Data-centre technicians swap liquid-cooled servers while the coolant loop keeps running. They need a quick coupling pair for each line between server and manifold. It must part and join by hand without tools, and each half must close itself, because coolant dripped on a live server can destroy it. One half screws into the manifold and the other into a hose end. Technicians stand in front of the rack with both hands free, often in wet gloves. They must be able to tell supply from return when the halves are apart. Lines sit close together, so girth and length are limited. A worn half is unscrewed from its drained port with an open spanner and replaced whole.

The coolant is 25% propylene glycol in water, with inhibitors that protect copper, stainless steel and aluminium.

| Need | Target or limit |
|---|---|
| Yearly volume | 20,000 pairs |
| Ports, both halves | Female G 3/8 (ISO 228), flat-faced to ISO 1179-1, at least 12 mm of thread |
| Coolant temperature | 5 to 60 °C |
| Working pressure | 9 bar; no burst below 18 bar |
| Flow | 12 l/min, losing at most 0.4 bar |
| Coolant lost at each parting | At most 0.05 ml |
| Push to join, loop at 3 bar | At most 170 N |
| Force to release, loop at 3 bar | At most 40 N |
| Life | 100 swaps without a leak |
| Largest diameter | 32 mm |
| Joined length between port faces | 80 mm |
| Mass of the pair | 150 g |

## Design

**What 0.05 ml does to the valves**

The spill limit decides the most, so I start there. A passage for 12 l/min needs a throat of about 9 mm, or 64 mm². If ordinary recessed poppets leave a hollow only 1 mm deep over that throat, they trap 0.064 ml and have already failed. So both halves must shut with flat faces and push each other open.

In the plug, a spring-loaded valve fills the throat. In the socket, a fixed stem fills the middle and a sprung valve sleeve closes the ring around it. On joining, the plug's nose drives the valve sleeve back while the stem drives the plug valve back, 12.7 mm each.

The order of events matters. The nose must be inside the socket's main seal before either valve opens. Its full diameter reaches the middle of that seal after 1.8 mm, and the first valve opens at 2.3 mm, which leaves 0.5 mm. The valve sleeve has the nose's diameter, 15.9 mm, so one seal serves both. Its lead-ins are only as deep as the valve seals are squeezed, 0.2 mm.

**From the throat outwards**

The stem's shank is 3 mm thick. The tightest place is the valve sleeve's 8.4 mm way around it: π/4 × (8.4² − 3²) = 48 mm². At 12 l/min the coolant runs there at 200 / 48, or about 4 m/s. When joined, the stem's 8.9 mm head stands in the plug's chamber. A 13 mm chamber leaves 70 mm² around it, and 1.45 mm of wall outside that gives the 15.9 mm nose.

I don't want the nose any larger, because each bar pushes on its 199 mm² with 20 N, and the technician's hand has to supply that.

**Holding the halves together**

I rate the pair at 10.3 bar (150 psi), a little over the brief. The parting force is then 1.03 × 199 = 205 N from pressure, plus 42 N and 24 N from the open valve springs: 271 N.

A screwed ring would hold this and make joining under pressure easier. But 12.7 mm of valve travel at a 1.5 mm pitch takes more than eight turns, in gloves, between neighbouring hoses. I choose a ball lock. A version that latches with one hand needs another part to hold the lock sleeve back until the plug arrives. Both hands are free here, so the technician holds the sleeve back while joining.

Twelve 3 mm balls share the load at 23 N each. They sit in radial seats in the socket, under a sliding lock sleeve. They drop into a groove of 2 mm radius on the plug and bear on its flank at 45°, so each contact carries 22.6 / sin 45° = 32 N. That is a point load on aluminium. At about 830 MPa of indentation pressure, each ball beds in until its patch is roughly 0.2 mm across. I therefore put the groove on a 16.9 mm land behind the nose, which never enters the main seal.

The sleeve's 21.6 mm bore covers the balls. Pulled back 3.3 mm, its wider mouth frees them, and it stops on a collar at 4 mm. The sleeve is 28 mm across, with two raised knurled bands for wet gloves.

**Closing the rear ends**

The plug valve has to go in from behind, because the throat closes the front, and the socket's stem is held from behind too. A plug body with its own G 3/8 stud would need a 13 mm hole through a stud whose thread relief is 14.7 mm, leaving 0.85 mm of wall. So each body screws into a separate adapter that carries the stud, a 9 mm port bore and 24 mm spanner flats. One adapter serves both halves, 40,000 a year.

To keep the pair short, the M20 × 0.75 joint engages only 2.9 mm. Counting half of that cylinder as metal in shear gives π × 20 × 2.9 / 2 = 91 mm², good for about 14 kN in 6061. Pressure on the 20.4 mm seal mouth pulls with 0.34 kN.

The stem screws into a four-webbed support whose flange is trapped between socket body and adapter. It has 0.2 mm of end play, so the body's shoulder always seats.

**Materials and making**

The bodies, lock sleeve and plug valve are 6061-T6, hard anodised for sliding wear; in steel the two bodies and the sleeve would weigh nearly three times as much. The adapter, stem and support are stainless 304. So is the valve sleeve, since the stem strikes it and a spring rubs inside it.

At this volume all eight machined pieces are turned from bar. A casting would still need all its seal faces cut. Turning asks for the bores that must run true to be cut in one chucking, for thread reliefs and, in the valve sleeve and the adapter, for 20° lead-ins at the O-rings. The ball seats and the plug valve's slanted windows are drilled in jigs. Sizes apply after anodising.

Balls, O-rings and the stop ring are bought. The O-rings are EPDM, which suits glycol. The three coil springs are of stainless wire. The valve springs give 28 N and 13 N shut. I estimate seal drag at up to 23 N and 8 N, so both should close with some force to spare, but that needs a test. Red silicone bands mark one line on both halves; pairs for the other line need a second colour, which the parts list doesn't have yet.

**Putting it together**

Main seal and adapter seal are fitted to the socket body, then the sleeve spring, the greased balls and the lock sleeve. With the sleeve held back, the stop ring snaps in. Stem, seal, valve sleeve, spring and support are built as a cartridge, which slides in from the rear before the adapter closes it. The plug is loaded from the rear in the same way. The threads inside each half get thread lock; the port studs don't. Colour bands go on as each half is built and port seals go on last. Every pair is pressure-tested apart and joined.

**Check against the brief**

- Volume: not shown yet. The processes suit 20,000 of each half, but that makes 180,000 turned pieces a year, and their machine hours are still to be worked out.
- Ports: met. The stud is G 3/8 A, 8.5 mm long, with an O-ring in the collar's face.
- Temperature: met, rated 0 to 70 °C. The EPDM seals set the limit, at about −40 to 120 °C.
- Pressure: to be tested. At 18 bar the hoop stress is 1.8 × 18.4 / (2 × 1.55) = 11 MPa at the main seal's groove. The pull on the stem's 2.3 mm neck is (1.8 × 199 + 28) / 4.15 = 93 MPa. Tightening its M3 foot to 0.4 N m already puts about 0.4 / (0.2 × 0.003) = 670 N there, or 160 MPa, besides the twist. Annealed 304 yields at about 205 MPa, so a lower torque or cold-drawn bar must be settled before release.
- Flow: to be tested. I estimate a Cv of 1.7, which gives about 0.25 bar at 12 l/min. The passage is a ring rather than a clear bore, and that costs some flow.
- Spill: to be tested. The chamfers and gaps between the shut faces hold about 0.01 ml, plus a wet film and whatever the O-ring grooves let go.
- Push at 3 bar: to be tested. 60 N of pressure, 66 N of springs, up to 15 N of drag from the main seal and the 12 N pulled on the sleeve make 153 N.
- Release at 3 bar: to be tested. With friction of 0.15, 0.15 × (60 + 66) + 12 = 31 N.
- 100 swaps: to be tested, watching the ball groove and the main seal.
- Diameter: met, 28 mm.
- Joined length: met, 70.5 mm with the lock's play taken up outwards.
- Mass: met, 130 g.

Some weak spots remain. At 10.3 bar, releasing takes about 53 N and joining nearly 300 N, and a loop that keeps running can't be relieved first. I still have to ask the buyer whether anyone swaps above 3 bar; if so, the pair needs a lever, as a nose small enough would choke the flow. The lip that keeps each ball from falling into the bore is only 0.14 mm high, so every seat has to be drilled against a gauged stop. The plug's colour band disappears under the lock sleeve when joined; the socket's stays in view.

design.py (build123d, millimetres) builds the pieces and their assembly, and ends with product, the parts list, where each made piece names the folder of its shop programs. Its other words: bodies: what moves as one, the first standing still; joins: how the copies of a body hold; joints: a tree, each at 0 in the pose drawn; after: joints that move first; loose: taken away before the rest moves; flexible: thin and springy; stops: copies that meet at the end of a range; followers: pushed along until they touch; springs: their two ends; order: each copy with the way it comes from, and how far; show: about six seconds of the product at work; stands: false if it is held, hung or bolted down; mounted: what a wall, door or bench holds; part_of: the larger machine; yearly: how many are made in a year; spec: the ratings, loads, sizes and flows of such a product; turn: leaves its place by turning; aside: pushed off its place meanwhile; tools: tool points with their payload; tolerances: datums, sizes and fits that matter, by piece.

FILE: design.py
"""Flat-face quick coupling pair for liquid cooling: a ball-lock socket and its plug.

Every turned piece is round about z, with its front face at z = 0 and its rear toward -z.
A contour is a list of (diameter, depth behind the front face).
Sizes and their limits hold for the finished pieces, after anodising.
"""
from math import asin, cos, degrees, pi, radians, sin, sqrt, tan

from build123d import *


PLAY = 0.1  # comes off each sliding shaft; with its limits the fit has 0.1 to 0.17
EDGE = 0.3  # chamfer that a hand meets
BREAK = 0.15  # chamfer on an edge that stays crisp
FACE_BREAK = 0.1  # chamfer between a valve face and its throat
DRILL_CONE = 59  # half angle of a drill's point
CORD, GLAND_W, GLAND_H = 1.5, 2, 1.3  # sliding O-rings and their grooves: the valve seals have 13% squeeze, for little drag
LEAD_ANGLE = 20  # of each lead-in for an O-ring

# Adapter, the same on both halves; it is tightened into its port to 15 N m at most
COLLAR_D, COLLAR_L, FLATS = 26, 9, 24
PORT_D, PORT_PITCH, PORT_L = 16.66, 1.337, 8.5  # stud G 3/8 A, ISO 228, for the flat-faced port of ISO 1179-1
PORT_NECK_D, PORT_NECK_L = 14.7, 2  # thread relief
PORT_SEAL_D, PORT_CORD = 18, 1.5  # stretched into a groove in the collar's rear face
PORT_GLAND_D, PORT_GLAND_H = 18.4, 1.15  # inside diameter and depth; the land within it bears the stud's pull
PORT_BORE, PORT_CHAMFER = 9, 0.9
MOUTH_D, MOUTH_L, MOUTH_LEAD_D = 20.4, 2, 21  # the adapter seal bears here; the lead-in opens wider than the seal
RELIEF_D, RELIEF_W = 20.3, 1.1
FLOOR_AT = 6.5  # leaves the wall that bears the stud's pull

# Tail of both bodies, which screws into the adapter with a sealing thread lock that keeps coolant out of the turns.
# The short collar leaves room for four turns only; they hold over ten times the load at proof pressure.
TAIL_D, TAIL_PITCH, TAIL_L, TAIL_CHAMFER = 20, 0.75, 5.6, 0.5  # M20 x 0.75
TAIL_SEAL_D, TAIL_CORD = 18.5, 1  # squeezed by 20%
TAIL_GLAND_D, TAIL_GLAND_AT, TAIL_GLAND_W = 18.8, 0.7, 1.5  # a land keeps the seal away from the shoulder
THREAD_AT = TAIL_GLAND_AT + TAIL_GLAND_W
SEAT_L, SEAT_STEP = 1, 0.25  # narrow step before the shoulder

# Valves
FACE_D = 9  # throat of the plug and of the valve sleeve
HEAD_D = FACE_D - PLAY
HEAD_GLAND_D, HEAD_SEAL_D = FACE_D - 2 * GLAND_H, 6.2
STROKE = 13.2  # of each valve, from its seat to its rear stop

SEAL_BORE, LAND_BORE = 16, 17  # of the socket
NOSE_D, NOSE_L, RAMP_L = SEAL_BORE - PLAY, 15.6, 1.5
LAND_D = LAND_BORE - PLAY
RACE_AT, RACE_R = 27, 2  # ball groove
FLANGE_D, FLANGE_AT, PLUG_L = 23.2, 31.5, 35.3
THROAT_L, SEAT_ANGLE, CHAMBER_D = 4, 30, 13

# Plug valve
TUBE_D, TUBE_BORE, TUBE_BORE_AT = 10, 8.4, 15.5
POPPET_GLAND_AT = 0.6
RIDGE_D, RIDGE_END, NECK_D = 9.6, 4.9, 4.6  # behind its seat the head tapers to a neck, and leads the coolant to the windows
WINDOW_D, WINDOW_CIRCLE_D, WINDOW_ANGLE, WINDOWS = 5, 9.4, 30, 4  # drilled along that taper, square into the guide's front
WINDOW_L = 6  # to where the drill runs free in the bore
GUIDE_D = CHAMBER_D - PLAY
PLUG_SPRING_D, PLUG_WIRE, PLUG_COILS = 12.5, 1, 7
PLUG_SPRING_L, PLUG_SPRING_FREE = 24.5, 40  # 13 N shut, against 5 to 8 N of drag from one seal; 24 N open
GUIDE_END = PLUG_L + FLOOR_AT - PLUG_SPRING_L
POPPET_L = PLUG_L + FLOOR_AT - STROKE

# Socket body
BODY_D, SOCKET_L = 22.5, 48
LOCK_BORE = 21.6  # land of the lock sleeve
CAGE_D = LOCK_BORE - PLAY
LAND_BORE_L = 15.5
VALVE_AT = 18.5  # depth of the shut valve's face
MAIN_GLAND_H = 1.25  # 17% squeeze: the main seal also takes up the plug's side play
MAIN_GLAND_D, MAIN_GLAND_AT, MAIN_SEAL_D = NOSE_D + 2 * MAIN_GLAND_H, 19, 15.5
SKIRT_BORE, STOP_AT, STOP_L = 26, 22.5, 1.2  # collar that guides and stops the lock sleeve
STOP_D = SKIRT_BORE - PLAY
RING_AT, RING_WIRE, RING_GAP, RING_GROOVE_R = 1.5, 1, 3, 0.6  # stop ring of the form of DIN 7993 A in a lighter wire
RING_GROOVE_D = CAGE_D - RING_WIRE

# Ball lock, worked with two hands: the sleeve is held back while the plug goes in
BALL_D, BALLS, BALL_AT = 3, 12, 4.2
BALL_HOLE_D, LIP_D, LIP_H = 3.1, 2.8, 0.14  # the lip, gauged to +-0.03, keeps the ball out of the bore and takes no load
LIP_R = LAND_BORE / 2 + LIP_H
BALL_R = LIP_R + sqrt(BALL_D**2 - LIP_D**2) / 2
BALL_HOLE_R = LIP_R + (BALL_HOLE_D - LIP_D) / 2 / tan(radians(DRILL_CONE))
RACE_ANGLE = 45  # from the radius to where a locked ball bears: on the flank, clear of the groove's edge
RACE_D = LOCK_BORE - BALL_D - 2 * RACE_R + (2 * RACE_R - BALL_D) * cos(radians(RACE_ANGLE))  # gauged to +-0.015

# Lock sleeve
SLEEVE_D, WAIST_D, SLEEVE_L = 28, 27, 27
SLEEVE_MOUTH_D, OVERHANG, RIM_L = 23.7, 3.3, 5.3
KNURLS_AT, KNURL_L = (9.2, 21.6), 4.8
KNURL_STARTS, KNURL_LEAD = 40, 165  # shallow diamond knurl, rolled by a left-hand and a right-hand wheel
KNURL_DEPTH, KNURL_TIP, KNURL_ANGLE = 0.2, 0.2, 90  # a line's section through the axis
PULL = 4
LOCK_END, SPRING_BORE = 10.3, 25
LOCK_AT = OVERHANG + RING_AT + (RING_WIRE * sqrt(2) - PLAY) / 2  # the land's 45 degree flank rests on the stop ring
SLEEVE_SPRING_D, SLEEVE_WIRE, SLEEVE_COILS = 24.3, 1.2, 3
SLEEVE_SPRING_L, SLEEVE_SPRING_FREE = STOP_AT + OVERHANG - LOCK_END, 35  # 10 N locked, 12 N pulled

# Stem support
SUPPORT_D, SUPPORT_FLANGE_L = 18.4, 0.7  # trapped with end play, so that the body's shoulder always seats
HUB_D, HUB_L, SPIGOT_L = 5, 4.5, 2
HUB_FOOT_D = 11  # the hub's cone stiffens the webs and centres the spring
SUPPORT_L = HUB_L + SPIGOT_L + SUPPORT_FLANGE_L
PLENUM_D, PLENUM_AT = 12, HUB_L + SPIGOT_L  # ends in a drill's point, and gathers the flow windows into the port bore
FLOW_INNER_D, FLOW_OUTER_D, FLOW_CORNER_R = 5.2, 11.4, 1.3  # flow windows; a pin spanner holds the support by them
WEB_W, WEBS = 1.1, 4
SPRING_SEAT_AT = SOCKET_L + TAIL_L - SPIGOT_L
SUPPORT_AT = SPRING_SEAT_AT - HUB_L

# Stem
HEAD_L, HEAD_CONE, STEM_GLAND_AT = 3.8, 35, 1.3
SHANK_D, BOSS_D, BOSS_L, BOSS_TAPER_L = 3, HUB_D, 1, 2.5
FOOT_D, FOOT_PITCH, FOOT_NECK_D, FOOT_NECK_L = 3, 0.5, 2.3, 1.1  # M3, with thread lock
SLOT_W, SLOT_H = 0.5, 0.7  # for a screwdriver, 0.4 N m
FOOT_AT = SUPPORT_AT - VALVE_AT
STEM_L = FOOT_AT + SUPPORT_L

# Valve sleeve, of stainless steel: the stem strikes it and the spring works inside it, in the coolant
WAY_D, FLARE_D, POCKET_D, VALVE_SEAT_AT = 8.4, 9.8, 14.3, 5
VALVE_L = SPRING_SEAT_AT - VALVE_AT - STROKE
VALVE_SPRING_D, VALVE_WIRE, VALVE_COILS = 13.8, 1.2, 8.5
VALVE_SPRING_L = SPRING_SEAT_AT - VALVE_AT - VALVE_SEAT_AT
VALVE_SPRING_FREE = 53  # 28 N shut, against 14 to 23 N of drag from two seals; 42 N open

# Code rings: stretched silicone bands that tell the return line from the supply
CODE_W, CODE_ROUND = 1.5, 0.25
CODE_T = 1  # of the ring, and the depth of its groove
CODE_GRIP = 0.15  # a side, by which a ring is smaller than its groove
SLEEVE_CODE_AT, PLUG_CODE_AT = 1.8, 32.1

PLUG_X, PLUG_Y = -24.5, 39
PLUG_H = PLUG_L + COLLAR_L + PORT_L
AXIS_H = SLEEVE_D / 2
SOCKET_FLAT_ANGLE, PLUG_FLAT_ANGLE = 18, -27

# Coupling
MATED = RACE_AT + BALL_AT  # depth of the plug's face in the socket
OPEN = MATED - VALVE_AT  # travel of each valve
LIFT = 56  # of the socket, to clear the plug
BAR, LPM, EQUAL_BORE = 10.3, 13.9, 7


def rise(d1, d2, angle):
    """Length of a cone between two diameters, at an angle to the axis."""
    return abs(d2 - d1) / 2 / tan(radians(angle))


def tail(d, shoulder):
    """Contour from a body's outside to the end of its thread."""
    seat_d, land_d, end = d - 2 * SEAT_STEP, MOUTH_D - PLAY, shoulder + TAIL_L
    return [(d, shoulder - SEAT_L), (seat_d, shoulder - SEAT_L + SEAT_STEP), (seat_d, shoulder),
            (land_d, shoulder), (land_d, shoulder + TAIL_GLAND_AT), (TAIL_D, shoulder + THREAD_AT),
            (TAIL_D, end - TAIL_CHAMFER), (TAIL_D - 2 * TAIL_CHAMFER, end)]


def band(at):
    """Contour of a raised, knurled band."""
    flank = (SLEEVE_D - WAIST_D) / 2
    return [(WAIST_D, at - flank), (SLEEVE_D, at), (SLEEVE_D, at + KNURL_L), (WAIST_D, at + KNURL_L + flank)]


# Adapter: collar and stud; inside, seal mouth, thread, floor and port bore
ADAPTER_L = COLLAR_L + PORT_L
ADAPTER_OUTSIDE = [
    (COLLAR_D - 2 * BREAK, 0), (COLLAR_D, BREAK), (COLLAR_D, COLLAR_L - BREAK), (COLLAR_D - 2 * BREAK, COLLAR_L),
    (PORT_D, COLLAR_L), (PORT_D, ADAPTER_L - PORT_CHAMFER), (PORT_D - 2 * PORT_CHAMFER, ADAPTER_L)]
ADAPTER_BORE = [
    (MOUTH_LEAD_D, 0), (MOUTH_D, rise(MOUTH_D, MOUTH_LEAD_D, LEAD_ANGLE)), (MOUTH_D, MOUTH_L), (TAIL_D, THREAD_AT),
    (TAIL_D, FLOOR_AT), (PORT_BORE, FLOOR_AT), (PORT_BORE, ADAPTER_L - EDGE), (PORT_BORE + 2 * EDGE, ADAPTER_L)]

# Plug body: nose, ramp, land, flange and tail; inside, throat, valve seat and chamber
SEAT_END = THROAT_L + rise(FACE_D, TUBE_D, SEAT_ANGLE)
PLUG_OUTSIDE = [
    (NOSE_D - 2 * BREAK, 0), (NOSE_D, EDGE), (NOSE_D, NOSE_L), (LAND_D, NOSE_L + RAMP_L), (LAND_D, FLANGE_AT),
    (FLANGE_D - 2 * BREAK, FLANGE_AT), (FLANGE_D, FLANGE_AT + BREAK), *tail(FLANGE_D, PLUG_L)]
PLUG_BORE = [
    (FACE_D + 2 * FACE_BREAK, 0), (FACE_D, rise(0, 2 * FACE_BREAK, SEAT_ANGLE)), (FACE_D, THROAT_L), (TUBE_D, SEAT_END),
    (CHAMBER_D, SEAT_END + rise(TUBE_D, CHAMBER_D, DRILL_CONE)),
    (CHAMBER_D, PLUG_L + TAIL_L - EDGE), (CHAMBER_D + 2 * EDGE, PLUG_L + TAIL_L)]

# Plug valve: head, seat cone, neck, guide, and the tube that carries the spring and meets the adapter
NECK_AT = RIDGE_END + rise(NECK_D, RIDGE_D, WINDOW_ANGLE)
WINDOW_AT = NECK_AT + rise(NECK_D, WINDOW_CIRCLE_D, 90 - WINDOW_ANGLE)
GUIDE_AT = NECK_AT + rise(NECK_D, GUIDE_D, 90 - WINDOW_ANGLE)
POPPET_OUTSIDE = [
    (HEAD_D - 2 * FACE_BREAK, 0), (HEAD_D, FACE_BREAK), (HEAD_D, SEAT_END - rise(HEAD_D, TUBE_D, SEAT_ANGLE)),
    (RIDGE_D, SEAT_END - rise(RIDGE_D, TUBE_D, SEAT_ANGLE)), (RIDGE_D, RIDGE_END),
    (NECK_D, NECK_AT), (GUIDE_D, GUIDE_AT), (GUIDE_D, GUIDE_END - BREAK),
    (GUIDE_D - 2 * BREAK, GUIDE_END), (TUBE_D, GUIDE_END), (TUBE_D, POPPET_L - BREAK), (TUBE_D - 2 * BREAK, POPPET_L)]
POPPET_BORE = [(0, TUBE_BORE_AT - rise(0, TUBE_BORE, DRILL_CONE)), (TUBE_BORE, TUBE_BORE_AT), (TUBE_BORE, POPPET_L)]

# Socket body: ball cage, stop collar, barrel and tail; inside, the bores for the plug's land and nose
SOCKET_OUTSIDE = [
    (CAGE_D - 2 * EDGE, 0), (CAGE_D, EDGE), (CAGE_D, STOP_AT), (STOP_D - 2 * BREAK, STOP_AT), (STOP_D, STOP_AT + BREAK),
    (STOP_D, STOP_AT + STOP_L - EDGE), (STOP_D - 2 * EDGE, STOP_AT + STOP_L), (BODY_D, STOP_AT + STOP_L), *tail(BODY_D, SOCKET_L)]
SOCKET_BORE = [
    (LAND_BORE + 2 * EDGE, 0), (LAND_BORE, EDGE), (LAND_BORE, LAND_BORE_L), (SEAL_BORE, LAND_BORE_L + RAMP_L),
    (SEAL_BORE, SOCKET_L + TAIL_L - EDGE), (SEAL_BORE + 2 * EDGE, SOCKET_L + TAIL_L)]

# Lock sleeve: rim and two bands; inside, the mouth that frees the balls, locking land, spring pocket and skirt
SLEEVE_OUTSIDE = [
    (SLEEVE_D - 2 * EDGE, 0), (SLEEVE_D, EDGE), (SLEEVE_D, RIM_L), (WAIST_D, RIM_L + (SLEEVE_D - WAIST_D) / 2),
    *band(KNURLS_AT[0]), *band(KNURLS_AT[1])[:3], (SLEEVE_D - 2 * EDGE, SLEEVE_L)]
SKIRT_AT = OVERHANG + STOP_AT - PULL
SLEEVE_BORE = [
    (SLEEVE_MOUTH_D + 2 * BREAK, 0), (SLEEVE_MOUTH_D, BREAK), (SLEEVE_MOUTH_D, LOCK_AT - rise(LOCK_BORE, SLEEVE_MOUTH_D, 45)),
    (LOCK_BORE, LOCK_AT), (LOCK_BORE, LOCK_END), (SPRING_BORE, LOCK_END), (SPRING_BORE, SKIRT_AT), (SKIRT_BORE, SKIRT_AT),
    (SKIRT_BORE, SLEEVE_L - EDGE), (SKIRT_BORE + 2 * BREAK, SLEEVE_L)]

# Stem: head, the cone that stops the valve sleeve, shank, boss and threaded foot
STEM_OUTSIDE = [
    (HEAD_D - 2 * FACE_BREAK, 0), (HEAD_D, FACE_BREAK), (HEAD_D, HEAD_L), (SHANK_D, HEAD_L + rise(SHANK_D, HEAD_D, HEAD_CONE)),
    (SHANK_D, FOOT_AT - BOSS_L - BOSS_TAPER_L), (BOSS_D, FOOT_AT - BOSS_L), (BOSS_D, FOOT_AT),
    (FOOT_D, FOOT_AT), (FOOT_D, STEM_L - EDGE), (FOOT_D - 2 * EDGE, STEM_L)]

# Valve sleeve: as wide as the plug's nose; inside, throat, seat, flare and spring pocket.
# Its two lead-ins are as deep as the valve seal is squeezed, so the main seal keeps touching as the nose takes over.
SQUEEZE = CORD - GLAND_H
LEAD_L = rise(0, 2 * SQUEEZE, LEAD_ANGLE)
VALVE_OUTSIDE = [(NOSE_D - 2 * SQUEEZE, 0), (NOSE_D, LEAD_L), (NOSE_D, VALVE_L - EDGE), (NOSE_D - 2 * BREAK, VALVE_L)]
VALVE_BORE = [
    (FACE_D + 2 * SQUEEZE, 0), (FACE_D, LEAD_L), (FACE_D, HEAD_L - rise(HEAD_D, FACE_D, HEAD_CONE)),
    (WAY_D, HEAD_L + rise(WAY_D, HEAD_D, HEAD_CONE)), (WAY_D, VALVE_SEAT_AT - rise(WAY_D, FLARE_D, 45)), (FLARE_D, VALVE_SEAT_AT),
    (POCKET_D, VALVE_SEAT_AT), (POCKET_D, VALVE_L - EDGE), (POCKET_D + 2 * BREAK, VALVE_L)]

# Stem support: hub, the spigot that seats the spring, and flange; inside, thread and plenum
SUPPORT_OUTSIDE = [
    (HUB_D, 0), (HUB_FOOT_D, HUB_L), (NOSE_D - 2 * EDGE, HUB_L), (NOSE_D, HUB_L + EDGE), (NOSE_D, PLENUM_AT), (SUPPORT_D, PLENUM_AT),
    (SUPPORT_D, SUPPORT_L - BREAK), (SUPPORT_D - 2 * BREAK, SUPPORT_L)]
HUB_END = PLENUM_AT - rise(FOOT_D, PLENUM_D, DRILL_CONE)
SUPPORT_BORE = [(FOOT_D, 0), (FOOT_D, HUB_END), (PLENUM_D, PLENUM_AT), (PLENUM_D, SUPPORT_L)]


def section(contour):
    """The half section between a contour and the axis."""
    corners = [(0, contour[0][1]), *contour, (0, contour[-1][1])]
    with BuildSketch(Plane.XZ) as sketch:
        Polygon(*dict.fromkeys((d / 2, -depth) for d, depth in corners), align=None)
    return sketch.sketch


def groove(root_d, open_d, at, width):
    """The section of a square groove."""
    with BuildSketch(Plane.XZ) as sketch:
        with Locations(((root_d + open_d) / 4, -at - width / 2)):
            Rectangle(abs(open_d - root_d) / 2, width)
    return sketch.sketch


def make_adapter():
    with BuildPart() as adapter:
        revolve(section(ADAPTER_OUTSIDE), Axis.Z)
        revolve(section(ADAPTER_BORE), Axis.Z, mode=Mode.SUBTRACT)
        revolve(groove(PORT_NECK_D, PORT_D, COLLAR_L, PORT_NECK_L), Axis.Z, mode=Mode.SUBTRACT)
        revolve(groove(RELIEF_D, TAIL_D, FLOOR_AT - RELIEF_W, RELIEF_W), Axis.Z, mode=Mode.SUBTRACT)
        revolve(groove(PORT_GLAND_D, PORT_GLAND_D + 2 * GLAND_W, COLLAR_L - PORT_GLAND_H, PORT_GLAND_H), Axis.Z, mode=Mode.SUBTRACT)
        with PolarLocations(FLATS / 2, 2):  # spanner flats
            Box(COLLAR_D - FLATS, COLLAR_D, COLLAR_L, align=(Align.MIN, Align.CENTER, Align.MAX), mode=Mode.SUBTRACT)
    return adapter.part


def make_plug_body():
    with BuildPart() as body:
        revolve(section(PLUG_OUTSIDE), Axis.Z)
        revolve(section(PLUG_BORE), Axis.Z, mode=Mode.SUBTRACT)
        with Locations((0, 0, -RACE_AT)):
            Torus(RACE_D / 2 + RACE_R, RACE_R, mode=Mode.SUBTRACT)
        revolve(groove(FLANGE_D - 2 * CODE_T, FLANGE_D, PLUG_CODE_AT, CODE_W), Axis.Z, mode=Mode.SUBTRACT)
        revolve(groove(TAIL_GLAND_D, MOUTH_D, PLUG_L + TAIL_GLAND_AT, TAIL_GLAND_W), Axis.Z, mode=Mode.SUBTRACT)
    return body.part


def make_plug_valve():
    with BuildPart() as valve:
        revolve(section(POPPET_OUTSIDE), Axis.Z)
        revolve(section(POPPET_BORE), Axis.Z, mode=Mode.SUBTRACT)
        revolve(groove(HEAD_GLAND_D, HEAD_D, POPPET_GLAND_AT, GLAND_W), Axis.Z, mode=Mode.SUBTRACT)
        with Locations((0, 0, -WINDOW_AT)), PolarLocations(WINDOW_CIRCLE_D / 2, WINDOWS):
            Cylinder(WINDOW_D / 2, 2 * WINDOW_L, rotation=(0, WINDOW_ANGLE, 0), mode=Mode.SUBTRACT)
    return valve.part


def make_socket_body():
    with BuildPart() as body:
        revolve(section(SOCKET_OUTSIDE), Axis.Z)
        revolve(section(SOCKET_BORE), Axis.Z, mode=Mode.SUBTRACT)
        revolve(groove(MAIN_GLAND_D, SEAL_BORE, MAIN_GLAND_AT, GLAND_W), Axis.Z, mode=Mode.SUBTRACT)
        revolve(groove(TAIL_GLAND_D, MOUTH_D, SOCKET_L + TAIL_GLAND_AT, TAIL_GLAND_W), Axis.Z, mode=Mode.SUBTRACT)
        with Locations((0, 0, -RING_AT)):
            Torus(RING_GROOVE_D / 2 + RING_GROOVE_R, RING_GROOVE_R, mode=Mode.SUBTRACT)
        with BuildSketch(Plane.XZ.shift_origin((0, 0, -BALL_AT))) as seat:  # half section of a ball's seat
            Polygon((SEAL_BORE / 2, 0), (CAGE_D / 2, 0), (CAGE_D / 2, BALL_HOLE_D / 2), (BALL_HOLE_R, BALL_HOLE_D / 2),
                    (LIP_R, LIP_D / 2), (SEAL_BORE / 2, LIP_D / 2), align=None)
        hole = revolve(seat.sketch, Axis((0, 0, -BALL_AT), (1, 0, 0)), mode=Mode.PRIVATE)
        with PolarLocations(0, BALLS):
            add(hole, mode=Mode.SUBTRACT)
    return body.part


def knurl_line(at, hand):
    """One groove across a band."""
    middle, height = at + KNURL_L / 2, 2 * KNURL_DEPTH
    half_w = KNURL_TIP / 2 + height * tan(radians(KNURL_ANGLE / 2))
    with BuildPart() as line:
        with BuildSketch(Plane.XZ.shift_origin((SLEEVE_D / 2 - KNURL_DEPTH, 0, -middle))):
            Polygon((0, -KNURL_TIP / 2), (height, -half_w), (height, half_w), (0, KNURL_TIP / 2), align=None)
        extrude(amount=0.8 * KNURL_L, dir=(0, hand * pi * SLEEVE_D, KNURL_LEAD), both=True)  # straight for so short a helix
    return line.part


def make_lock_sleeve():
    with BuildPart() as sleeve:
        revolve(section(SLEEVE_OUTSIDE), Axis.Z)
        revolve(section(SLEEVE_BORE), Axis.Z, mode=Mode.SUBTRACT)
        revolve(groove(SLEEVE_D - 2 * CODE_T, SLEEVE_D, SLEEVE_CODE_AT, CODE_W), Axis.Z, mode=Mode.SUBTRACT)
        for hand in (1, -1):
            lines = [knurl_line(at, hand) for at in KNURLS_AT]
            with PolarLocations(0, KNURL_STARTS):
                add(lines, mode=Mode.SUBTRACT)
    return sleeve.part


def make_valve_sleeve():
    with BuildPart() as valve:
        revolve(section(VALVE_OUTSIDE), Axis.Z)
        revolve(section(VALVE_BORE), Axis.Z, mode=Mode.SUBTRACT)
    return valve.part

def make_stem():
    with BuildPart() as stem:
        revolve(section(STEM_OUTSIDE), Axis.Z)
        revolve(groove(HEAD_GLAND_D, HEAD_D, STEM_GLAND_AT, GLAND_W), Axis.Z, mode=Mode.SUBTRACT)
        revolve(groove(FOOT_NECK_D, FOOT_D, FOOT_AT, FOOT_NECK_L), Axis.Z, mode=Mode.SUBTRACT)
        with Locations((0, 0, -STEM_L)):
            Box(SLOT_W, 2 * FOOT_D, 2 * SLOT_H, mode=Mode.SUBTRACT)
    return stem.part


def make_stem_support():
    with BuildPart() as support:
        revolve(section(SUPPORT_OUTSIDE), Axis.Z)
        revolve(section(SUPPORT_BORE), Axis.Z, mode=Mode.SUBTRACT)
        with BuildSketch() as windows:
            Circle(FLOW_OUTER_D / 2)
            Circle(FLOW_INNER_D / 2, mode=Mode.SUBTRACT)
            with PolarLocations(0, WEBS):
                Rectangle(FLOW_OUTER_D, WEB_W, align=(Align.MIN, Align.CENTER), mode=Mode.SUBTRACT)
            fillet(windows.vertices(), FLOW_CORNER_R)
        extrude(amount=-SUPPORT_L, mode=Mode.SUBTRACT)
    return support.part


def code_ring(on_d):
    inner_r = on_d / 2 - CODE_T - CODE_GRIP
    with BuildPart() as ring:
        with BuildSketch(Plane.XZ):
            with Locations((inner_r + CODE_T / 2, -CODE_W / 2)):
                RectangleRounded(CODE_T, CODE_W, CODE_ROUND)
        revolve(axis=Axis.Z)
    return ring.part


def make_socket_code_ring():
    return code_ring(SLEEVE_D)


def make_plug_code_ring():
    return code_ring(FLANGE_D)


def coil(outer_d, wire, length):
    """The room that a fitted coil spring takes."""
    with BuildPart() as spring:
        with BuildSketch():
            Circle(outer_d / 2)
            Circle(outer_d / 2 - wire, mode=Mode.SUBTRACT)
        extrude(amount=length)
    return spring.part


def make_valve_spring():
    return coil(VALVE_SPRING_D, VALVE_WIRE, VALVE_SPRING_L)


def make_plug_spring():
    return coil(PLUG_SPRING_D, PLUG_WIRE, PLUG_SPRING_L)


def make_sleeve_spring():
    return coil(SLEEVE_SPRING_D, SLEEVE_WIRE, SLEEVE_SPRING_L)


def make_stop_ring():
    gap = degrees(2 * asin(RING_GAP / CAGE_D))
    with BuildPart() as ring:
        Torus(CAGE_D / 2, RING_WIRE / 2, major_angle=360 - gap, rotation=(0, 0, gap / 2))
    return ring.part


def make_ball():
    with BuildPart() as ball:
        Sphere(BALL_D / 2)
    return ball.part


def o_ring(bore, cord=CORD):
    with BuildPart() as ring:
        Torus((bore + cord) / 2, cord / 2)
    return ring.part


def in_socket(depth, turn=0):
    """A place on the socket's axis, behind the front face of its body."""
    return Pos(-depth, 0, AXIS_H) * Rot(0, 90, 0) * Rot(0, 0, turn)


def in_plug(depth, turn=0):
    """A place on the plug's axis, under its face."""
    return Pos(PLUG_X, PLUG_Y, PLUG_H - depth) * Rot(0, 0, turn)


def point(place):
    return list(place.position)


def thread(male, d, pitch, start, end):
    return {"male": male, "d": d, "pitch": pitch, "from": [0, 0, -start], "to": [0, 0, -end]}


def fit(d, depth, size, **more):
    """The limits of a diameter."""
    return {"at": [0, d / 2, -depth], "size": size, **more}


BALL_ANGLES = [360 / BALLS * i for i in range(BALLS)]
PORT_SEAL_AT = COLLAR_L - PORT_GLAND_H + PORT_CORD / 2
TAIL_SEAL_AT = TAIL_GLAND_AT + TAIL_GLAND_W / 2
SHOULDER_R = (MOUTH_LEAD_D + BODY_D - 2 * SEAT_STEP) / 4  # where each body seats on its adapter
BALL_TRACK_AT = OVERHANG + BALL_AT  # where the balls bear on the lock sleeve
FRONT, REAR, UP, DOWN = [1, 0, 0], [-1, 0, 0], [0, 0, 1], [0, 0, -1]
BALL_WAYS = [[0, sin(radians(angle)), -cos(radians(angle))] for angle in BALL_ANGLES]
BALL_LIFT = (SLEEVE_MOUTH_D - BALL_D) / 2 - BALL_R
NUMBERS = range(1, BALLS + 1)
ANODISED = {"material": "aluminium 6061-T6", "finish": "dark grey anodised aluminium"}
STAINLESS = {"material": "stainless steel 304", "finish": "stainless steel"}
SPRING = {"material": "stainless spring steel 301", "finish": "stainless steel"}
EPDM = {"material": "rubber EPDM", "finish": "black rubber"}
RED = {"material": "silicone", "finish": "#d01010 rubber"}

lying, coupled = in_socket(0).position, in_plug(MATED).position
swing_axis = (coupled - lying).cross(Vector(DOWN) - Vector(FRONT)).normalized()
SWING = (Vector(FRONT) - swing_axis * swing_axis.X).get_signed_angle(Vector(DOWN) + swing_axis * swing_axis.Z, swing_axis)
swing_at = (lying + coupled) / 2 + swing_axis.cross(coupled - lying) / (2 * tan(radians(SWING / 2)))

if __name__ == "__main__":
    adapter, ball = make_adapter(), make_ball()
    valve_seal, adapter_seal, port_seal = o_ring(HEAD_SEAL_D), o_ring(TAIL_SEAL_D, TAIL_CORD), o_ring(PORT_SEAL_D, PORT_CORD)
    assembly = Compound(children=[
        in_socket(0) * make_socket_body(),  # Socket body-1
        in_socket(-OVERHANG) * make_lock_sleeve(),  # Lock sleeve-1
        in_socket(SLEEVE_CODE_AT - OVERHANG) * make_socket_code_ring(),  # Socket code ring-1
        in_socket(STOP_AT) * make_sleeve_spring(),  # Sleeve spring-1
        in_socket(RING_AT, 180) * make_stop_ring(),  # Stop ring-1
        *[in_socket(BALL_AT, angle) * Pos(BALL_R, 0, 0) * ball for angle in BALL_ANGLES],  # Lock ball
        in_socket(MAIN_GLAND_AT + GLAND_W / 2) * o_ring(MAIN_SEAL_D),  # Main seal-1
        in_socket(VALVE_AT) * make_valve_sleeve(),  # Valve sleeve-1
        in_socket(VALVE_AT) * make_stem(),  # Stem-1
        in_socket(VALVE_AT + STEM_GLAND_AT + GLAND_W / 2) * valve_seal,  # Valve seal-1
        in_socket(SPRING_SEAT_AT) * make_valve_spring(),  # Valve spring-1
        in_socket(SUPPORT_AT) * make_stem_support(),  # Stem support-1
        in_socket(SOCKET_L + TAIL_SEAL_AT) * adapter_seal,  # Adapter seal-1
        in_socket(SOCKET_L, SOCKET_FLAT_ANGLE) * adapter,  # Adapter-1
        in_socket(SOCKET_L + PORT_SEAL_AT) * port_seal,  # Port seal-1
        in_plug(0) * make_plug_body(),  # Plug body-1
        in_plug(PLUG_CODE_AT) * make_plug_code_ring(),  # Plug code ring-1
        in_plug(0) * make_plug_valve(),  # Plug valve-1
        in_plug(POPPET_GLAND_AT + GLAND_W / 2) * valve_seal,  # Valve seal-2
        in_plug(PLUG_L + FLOOR_AT) * make_plug_spring(),  # Plug spring-1
        in_plug(PLUG_L + TAIL_SEAL_AT) * adapter_seal,  # Adapter seal-2
        in_plug(PLUG_L, PLUG_FLAT_ANGLE) * adapter,  # Adapter-2
        in_plug(PLUG_L + PORT_SEAL_AT) * port_seal,  # Port seal-2
    ])

product = {
    "name": "Flat-face liquid cooling quick coupling pair",
    "yearly": 20000,
    "pieces": {
        "Socket body": {"folder": "socket_body", **ANODISED,
                        "threads": [thread(True, TAIL_D, TAIL_PITCH, SOCKET_L + THREAD_AT, SOCKET_L + TAIL_L)]},
        "Lock sleeve": {"folder": "lock_sleeve", **ANODISED},
        "Valve sleeve": {"folder": "valve_sleeve", **STAINLESS},
        "Plug body": {"folder": "plug_body", **ANODISED,
                      "threads": [thread(True, TAIL_D, TAIL_PITCH, PLUG_L + THREAD_AT, PLUG_L + TAIL_L)]},
        "Plug valve": {"folder": "plug_valve", **ANODISED},
        "Adapter": {"folder": "adapter", **STAINLESS,
                    "threads": [thread(False, TAIL_D, TAIL_PITCH, THREAD_AT, FLOOR_AT - RELIEF_W),
                                thread(True, PORT_D, PORT_PITCH, COLLAR_L + PORT_NECK_L, ADAPTER_L)]},
        "Stem": {"folder": "stem", **STAINLESS, "threads": [thread(True, FOOT_D, FOOT_PITCH, FOOT_AT + FOOT_NECK_L, STEM_L)]},
        "Stem support": {"folder": "stem_support", **STAINLESS, "threads": [thread(False, FOOT_D, FOOT_PITCH, 0, HUB_END)]},
        "Valve spring": {"folder": "valve_spring", **SPRING},
        "Plug spring": {"folder": "plug_spring", **SPRING},
        "Sleeve spring": {"folder": "sleeve_spring", **SPRING},
        "Socket code ring": {"folder": "socket_code_ring", **RED},
        "Plug code ring": {"folder": "plug_code_ring", **RED},
        "Lock ball": {"bought": f"BALL {BALL_D}", "material": "stainless steel 420", "finish": "stainless steel"},
        "Stop ring": {"bought": f"round wire snap ring, stainless, on a shaft {CAGE_D:g}, wire {RING_WIRE}",
                      **SPRING, "grams": 0.4, "flexible": True},
        "Main seal": {"bought": f"ORING {MAIN_SEAL_D}x{CORD}", **EPDM},
        "Valve seal": {"bought": f"ORING {HEAD_SEAL_D}x{CORD}", **EPDM},
        "Adapter seal": {"bought": f"ORING {TAIL_SEAL_D}x{TAIL_CORD}", **EPDM},
        "Port seal": {"bought": f"ORING {PORT_SEAL_D}x{PORT_CORD}", **EPDM},
    },
    "bodies": {
        "plug": ["Plug body-1"],
        "socket": ["Socket body-1", "Stop ring-1", "Sleeve spring-1", "Main seal-1", "Stem-1", "Valve seal-1",
                   "Stem support-1", "Adapter seal-1", "Adapter-1", "Port seal-1"],
        "lock sleeve": ["Lock sleeve-1", "Socket code ring-1"],
        "valve sleeve": ["Valve sleeve-1", "Valve spring-1"],
        "plug valve": ["Plug valve-1", "Valve seal-2"],
        **{f"ball {n}": [f"Lock ball-{n}"] for n in NUMBERS},
    },
    "joins": [
        ["Socket body-1", "Adapter-1", "glue"], ["Plug body-1", "Adapter-2", "glue"], ["Stem-1", "Stem support-1", "glue"],
        # Each port seal is stretched by 2% and grips the inner wall of its groove
        ["Port seal-1", "Adapter-1", "press"], ["Port seal-2", "Adapter-2", "press"]],
    "joints": [
        {"name": "hand", "type": "turn-slide", "on": "plug", "moves": "socket", "at": list(swing_at), "axis": UP,
         "about": list(swing_axis), "range": {"slide": [0, LIFT], "turn": sorted([0, SWING])}, "loose": True,
         "after": {"hand.slide": LIFT}},
        {"name": "unlock", "type": "slide", "on": "socket", "moves": "lock sleeve", "at": point(in_socket(BALL_AT)),
         "axis": REAR, "range": [0, PULL]},
        {"name": "socket valve", "type": "slide", "on": "socket", "moves": "valve sleeve", "at": point(in_socket(VALVE_AT)),
         "axis": REAR, "range": [0, STROKE]},
        {"name": "plug valve", "type": "slide", "on": "plug", "moves": "plug valve", "at": point(in_plug(0)),
         "axis": DOWN, "range": [0, STROKE]},
        *[{"name": f"ball {n}", "type": "slide", "on": "socket", "moves": f"ball {n}", "axis": way, "range": [0, BALL_LIFT],
           "at": point(in_socket(BALL_AT, angle) * Pos(BALL_R, 0, 0)), "after": {"unlock": PULL}}
          for n, angle, way in zip(NUMBERS, BALL_ANGLES, BALL_WAYS)],
    ],
    "stops": [
        {"joint": "unlock", "at": 0, "between": ["Lock sleeve-1", "Stop ring-1"]},
        {"joint": "unlock", "at": PULL, "between": ["Lock sleeve-1", "Socket body-1"]},
        {"joint": "socket valve", "at": 0, "between": ["Valve sleeve-1", "Stem-1"]},
        {"joint": "socket valve", "at": STROKE, "between": ["Valve sleeve-1", "Stem support-1"]},
        {"joint": "plug valve", "at": 0, "between": ["Plug valve-1", "Plug body-1"]},
        {"joint": "plug valve", "at": STROKE, "between": ["Plug valve-1", "Adapter-2"]},
    ],
    "springs": [
        {"copy": "Sleeve spring-1", "from": ["socket", point(in_socket(STOP_AT))],
         "to": ["lock sleeve", point(in_socket(LOCK_END - OVERHANG))]},
        {"copy": "Valve spring-1", "from": ["socket", point(in_socket(SPRING_SEAT_AT))],
         "to": ["valve sleeve", point(in_socket(VALVE_AT + VALVE_SEAT_AT))]},
        {"copy": "Plug spring-1", "from": ["plug", point(in_plug(PLUG_L + FLOOR_AT))],
         "to": ["plug valve", point(in_plug(GUIDE_END))]},
    ],
    "order": [  # seals, balls and lock land get a PFPE grease that doesn't wash out; soft collets hold the bodies to tighten them
        {"put": ["Socket body-1"]},
        {"put": ["Main seal-1"], "from": FRONT, "travel": 30},
        {"put": ["Adapter seal-1"], "from": REAR, "travel": 10},
        {"put": ["Sleeve spring-1"], "from": FRONT, "travel": 30},
        *[{"put": [f"Lock ball-{n}"], "from": way, "travel": 8} for n, way in zip(NUMBERS, BALL_WAYS)],
        {"put": ["Lock sleeve-1"], "from": FRONT, "travel": 30},
        {"put": ["Stop ring-1"], "from": FRONT, "travel": 10, "aside": {"Lock sleeve-1": [-PULL, 0, 0]}},
        {"put": ["Socket code ring-1"], "from": FRONT, "travel": 10},
        {"group": "cartridge", "steps": [
            {"put": ["Stem-1"]},
            {"put": ["Valve seal-1"], "from": FRONT, "travel": 10},
            {"put": ["Valve sleeve-1"], "from": REAR, "travel": 40},
            {"put": ["Valve spring-1"], "from": REAR, "travel": 40},
            {"put": ["Stem support-1"], "from": REAR, "travel": 10}]},
        {"put": ["@cartridge"], "from": REAR, "travel": 40},
        {"put": ["Adapter-1"], "from": REAR, "travel": 10},
        {"put": ["Port seal-1"], "from": REAR, "travel": 15},
        {"group": "plug", "steps": [
            {"put": ["Plug body-1"]},
            {"put": ["Plug code ring-1"], "from": UP, "travel": 40},
            {"put": ["Adapter seal-2"], "from": DOWN, "travel": 10},
            {"group": "poppet", "steps": [{"put": ["Plug valve-1"]}, {"put": ["Valve seal-2"], "from": UP, "travel": 10}]},
            {"put": ["@poppet"], "from": DOWN, "travel": 45},
            {"put": ["Plug spring-1"], "from": DOWN, "travel": 30},
            {"put": ["Adapter-2"], "from": DOWN, "travel": 10},
            {"put": ["Port seal-2"], "from": DOWN, "travel": 15}]},
        {"put": ["@plug"], "from": UP, "travel": 40},
    ],
    "followers": [  # each half opens the other's valve, and the plug lifts the balls
        {"joint": "socket valve", "between": ["Valve sleeve-1", "Plug body-1"], "toward": -1},
        {"joint": "plug valve", "between": ["Plug valve-1", "Stem-1"], "toward": -1},
        # No spring bears on a ball: it lies loose until the lock sleeve's flank cams it in
        *[{"joint": f"ball {n}", "between": [f"Lock ball-{n}", "Plug body-1"], "toward": -1} for n in NUMBERS],
    ],
    "show": [
        {"move": {"hand.slide": LIFT}, "seconds": 0.5},
        {"move": {"hand.turn": SWING}, "seconds": 0.8},
        {"move": {"unlock": PULL}, "seconds": 0.3},
        {"move": {"hand.slide": 0}, "seconds": 1.1},
        {"move": {"unlock": 0}, "seconds": 0.3},
        {"move": {"unlock": 0}, "seconds": 0.7},
        {"move": {"unlock": PULL}, "seconds": 0.3},
        {"move": {"hand.slide": LIFT}, "seconds": 0.8},
        {"move": {"hand.turn": 0, "unlock": 0}, "seconds": 0.8},
        {"move": {"hand.slide": 0}, "seconds": 0.5},
    ],
    "stands": False,
    "mounted": ["Adapter-2"],  # in the manifold; the socket's adapter takes a hose end
    "part_of": "server liquid cooling loop",
    "spec": {
        "mates": [["Adapter-1", "G3/8"], ["Adapter-2", "G3/8"]],
        "swap": {"pull": REAR, "grip": "Lock sleeve-1", "release": "unlock", "tools": False},
        "loop": {"of": "PG25", "lpm": LPM, "bar": BAR},  # with inhibitors for aluminium
        # The passage is no clear bore but a ring about 2 wide, with at least the area of EQUAL_BORE
        "flows": [
            {"of": "PG25", "bar": BAR, "in": point(in_socket(SOCKET_L + ADAPTER_L - 1)), "out": point(in_socket(BALL_AT)),
             "open": {"socket valve": OPEN}, "shut": {"socket valve": 0}, "bore": EQUAL_BORE, "lpm": LPM},
            {"of": "PG25", "bar": BAR, "in": point(in_plug(PLUG_H - 1)), "out": point(in_plug(EDGE)),
             "open": {"plug valve": OPEN}, "shut": {"plug valve": 0}, "bore": EQUAL_BORE, "lpm": LPM}],
        "loads": [{"in": "Socket body-1", "bar": BAR}, {"in": "Plug body-1", "bar": BAR}],
        "celsius": [0, 70],
        "grams": 130,
    },
    "tolerances": {
        "Plug body": {"general": "ISO 2768-fH", "datums": [[0, SHOULDER_R, -PLUG_L], [0, NOSE_D / 2, -NOSE_L / 2]], "features": [
            fit(NOSE_D, NOSE_L / 2, "h7", ra=0.4), fit(LAND_D, RACE_AT - 2 * RACE_R, "h8"),
            fit(FACE_D, THROAT_L / 2, "H7", position=0.04, ra=0.4), fit(CHAMBER_D, GUIDE_END, "H8", position=0.04, ra=0.8),
            fit(TAIL_GLAND_D, PLUG_L + TAIL_SEAL_AT, "h9", ra=1.6)]},
        "Socket body": {"general": "ISO 2768-fH", "datums": [[0, SHOULDER_R, -SOCKET_L], [0, SEAL_BORE / 2, -MATED]], "features": [
            fit(SEAL_BORE, MATED, "H8", ra=0.8), fit(LAND_BORE, LAND_BORE_L - BALL_AT, "H8", position=0.04),
            fit(CAGE_D, STOP_AT / 2, "h8"), fit(STOP_D, STOP_AT + STOP_L / 2, "h8"),
            fit(MAIN_GLAND_D, MAIN_GLAND_AT + GLAND_W / 2, "H8", ra=1.6), fit(TAIL_GLAND_D, SOCKET_L + TAIL_SEAL_AT, "h9", ra=1.6),
            *[{"at": point(Rot(0, 0, angle) * Pos(BALL_R, 0, -BALL_AT)), "d": BALL_HOLE_D, "size": "H11", "position": 0.1}
              for angle in BALL_ANGLES]]},
        "Lock sleeve": {"general": "ISO 2768-fH", "datums": [[0, SLEEVE_SPRING_D / 2, -LOCK_END], [0, LOCK_BORE / 2, -BALL_TRACK_AT]],
                        "features": [fit(LOCK_BORE, BALL_TRACK_AT, "H8", ra=0.8), fit(SKIRT_BORE, SKIRT_AT + PULL / 2, "H8")]},
        "Valve sleeve": {"general": "ISO 2768-fH", "datums": [[0, CHAMBER_D / 2, 0], [0, NOSE_D / 2, -VALVE_L / 2]], "features": [
            fit(NOSE_D, VALVE_L / 2, "h7", ra=0.4), fit(FACE_D, HEAD_L / 2, "H7", position=0.04, ra=0.4)]},
        "Plug valve": {"general": "ISO 2768-fH", "datums": [[0, 0, 0], [0, GUIDE_D / 2, -(GUIDE_AT + GUIDE_END) / 2]], "features": [
            fit(GUIDE_D, (GUIDE_AT + GUIDE_END) / 2, "h8", ra=0.8), fit(HEAD_D, THROAT_L - 1, "h8"),
            fit(HEAD_GLAND_D, POPPET_GLAND_AT + GLAND_W / 2, "h8", ra=1.6)]},
        "Stem": {"general": "ISO 2768-fH", "datums": [[0, 0, 0], [0, HEAD_D / 2, -STEM_GLAND_AT / 2]], "features": [
            fit(HEAD_D, STEM_GLAND_AT / 2, "h8"), fit(HEAD_GLAND_D, STEM_GLAND_AT + GLAND_W / 2, "h8", ra=1.6)]},
        "Stem support": {"general": "ISO 2768-fH", "features": [fit(NOSE_D, HUB_L + SPIGOT_L / 2, "h8")]},
        "Adapter": {"general": "ISO 2768-fH", "datums": [[0, SHOULDER_R, 0], [0, MOUTH_D / 2, -TAIL_SEAL_AT]], "features": [
            fit(MOUTH_D, TAIL_SEAL_AT, "H8", ra=0.8),
            {"at": [0, (PORT_GLAND_D + GLAND_W) / 2, PORT_GLAND_H - COLLAR_L], "place": 0.05, "ra": 1.6}]},
    },
}
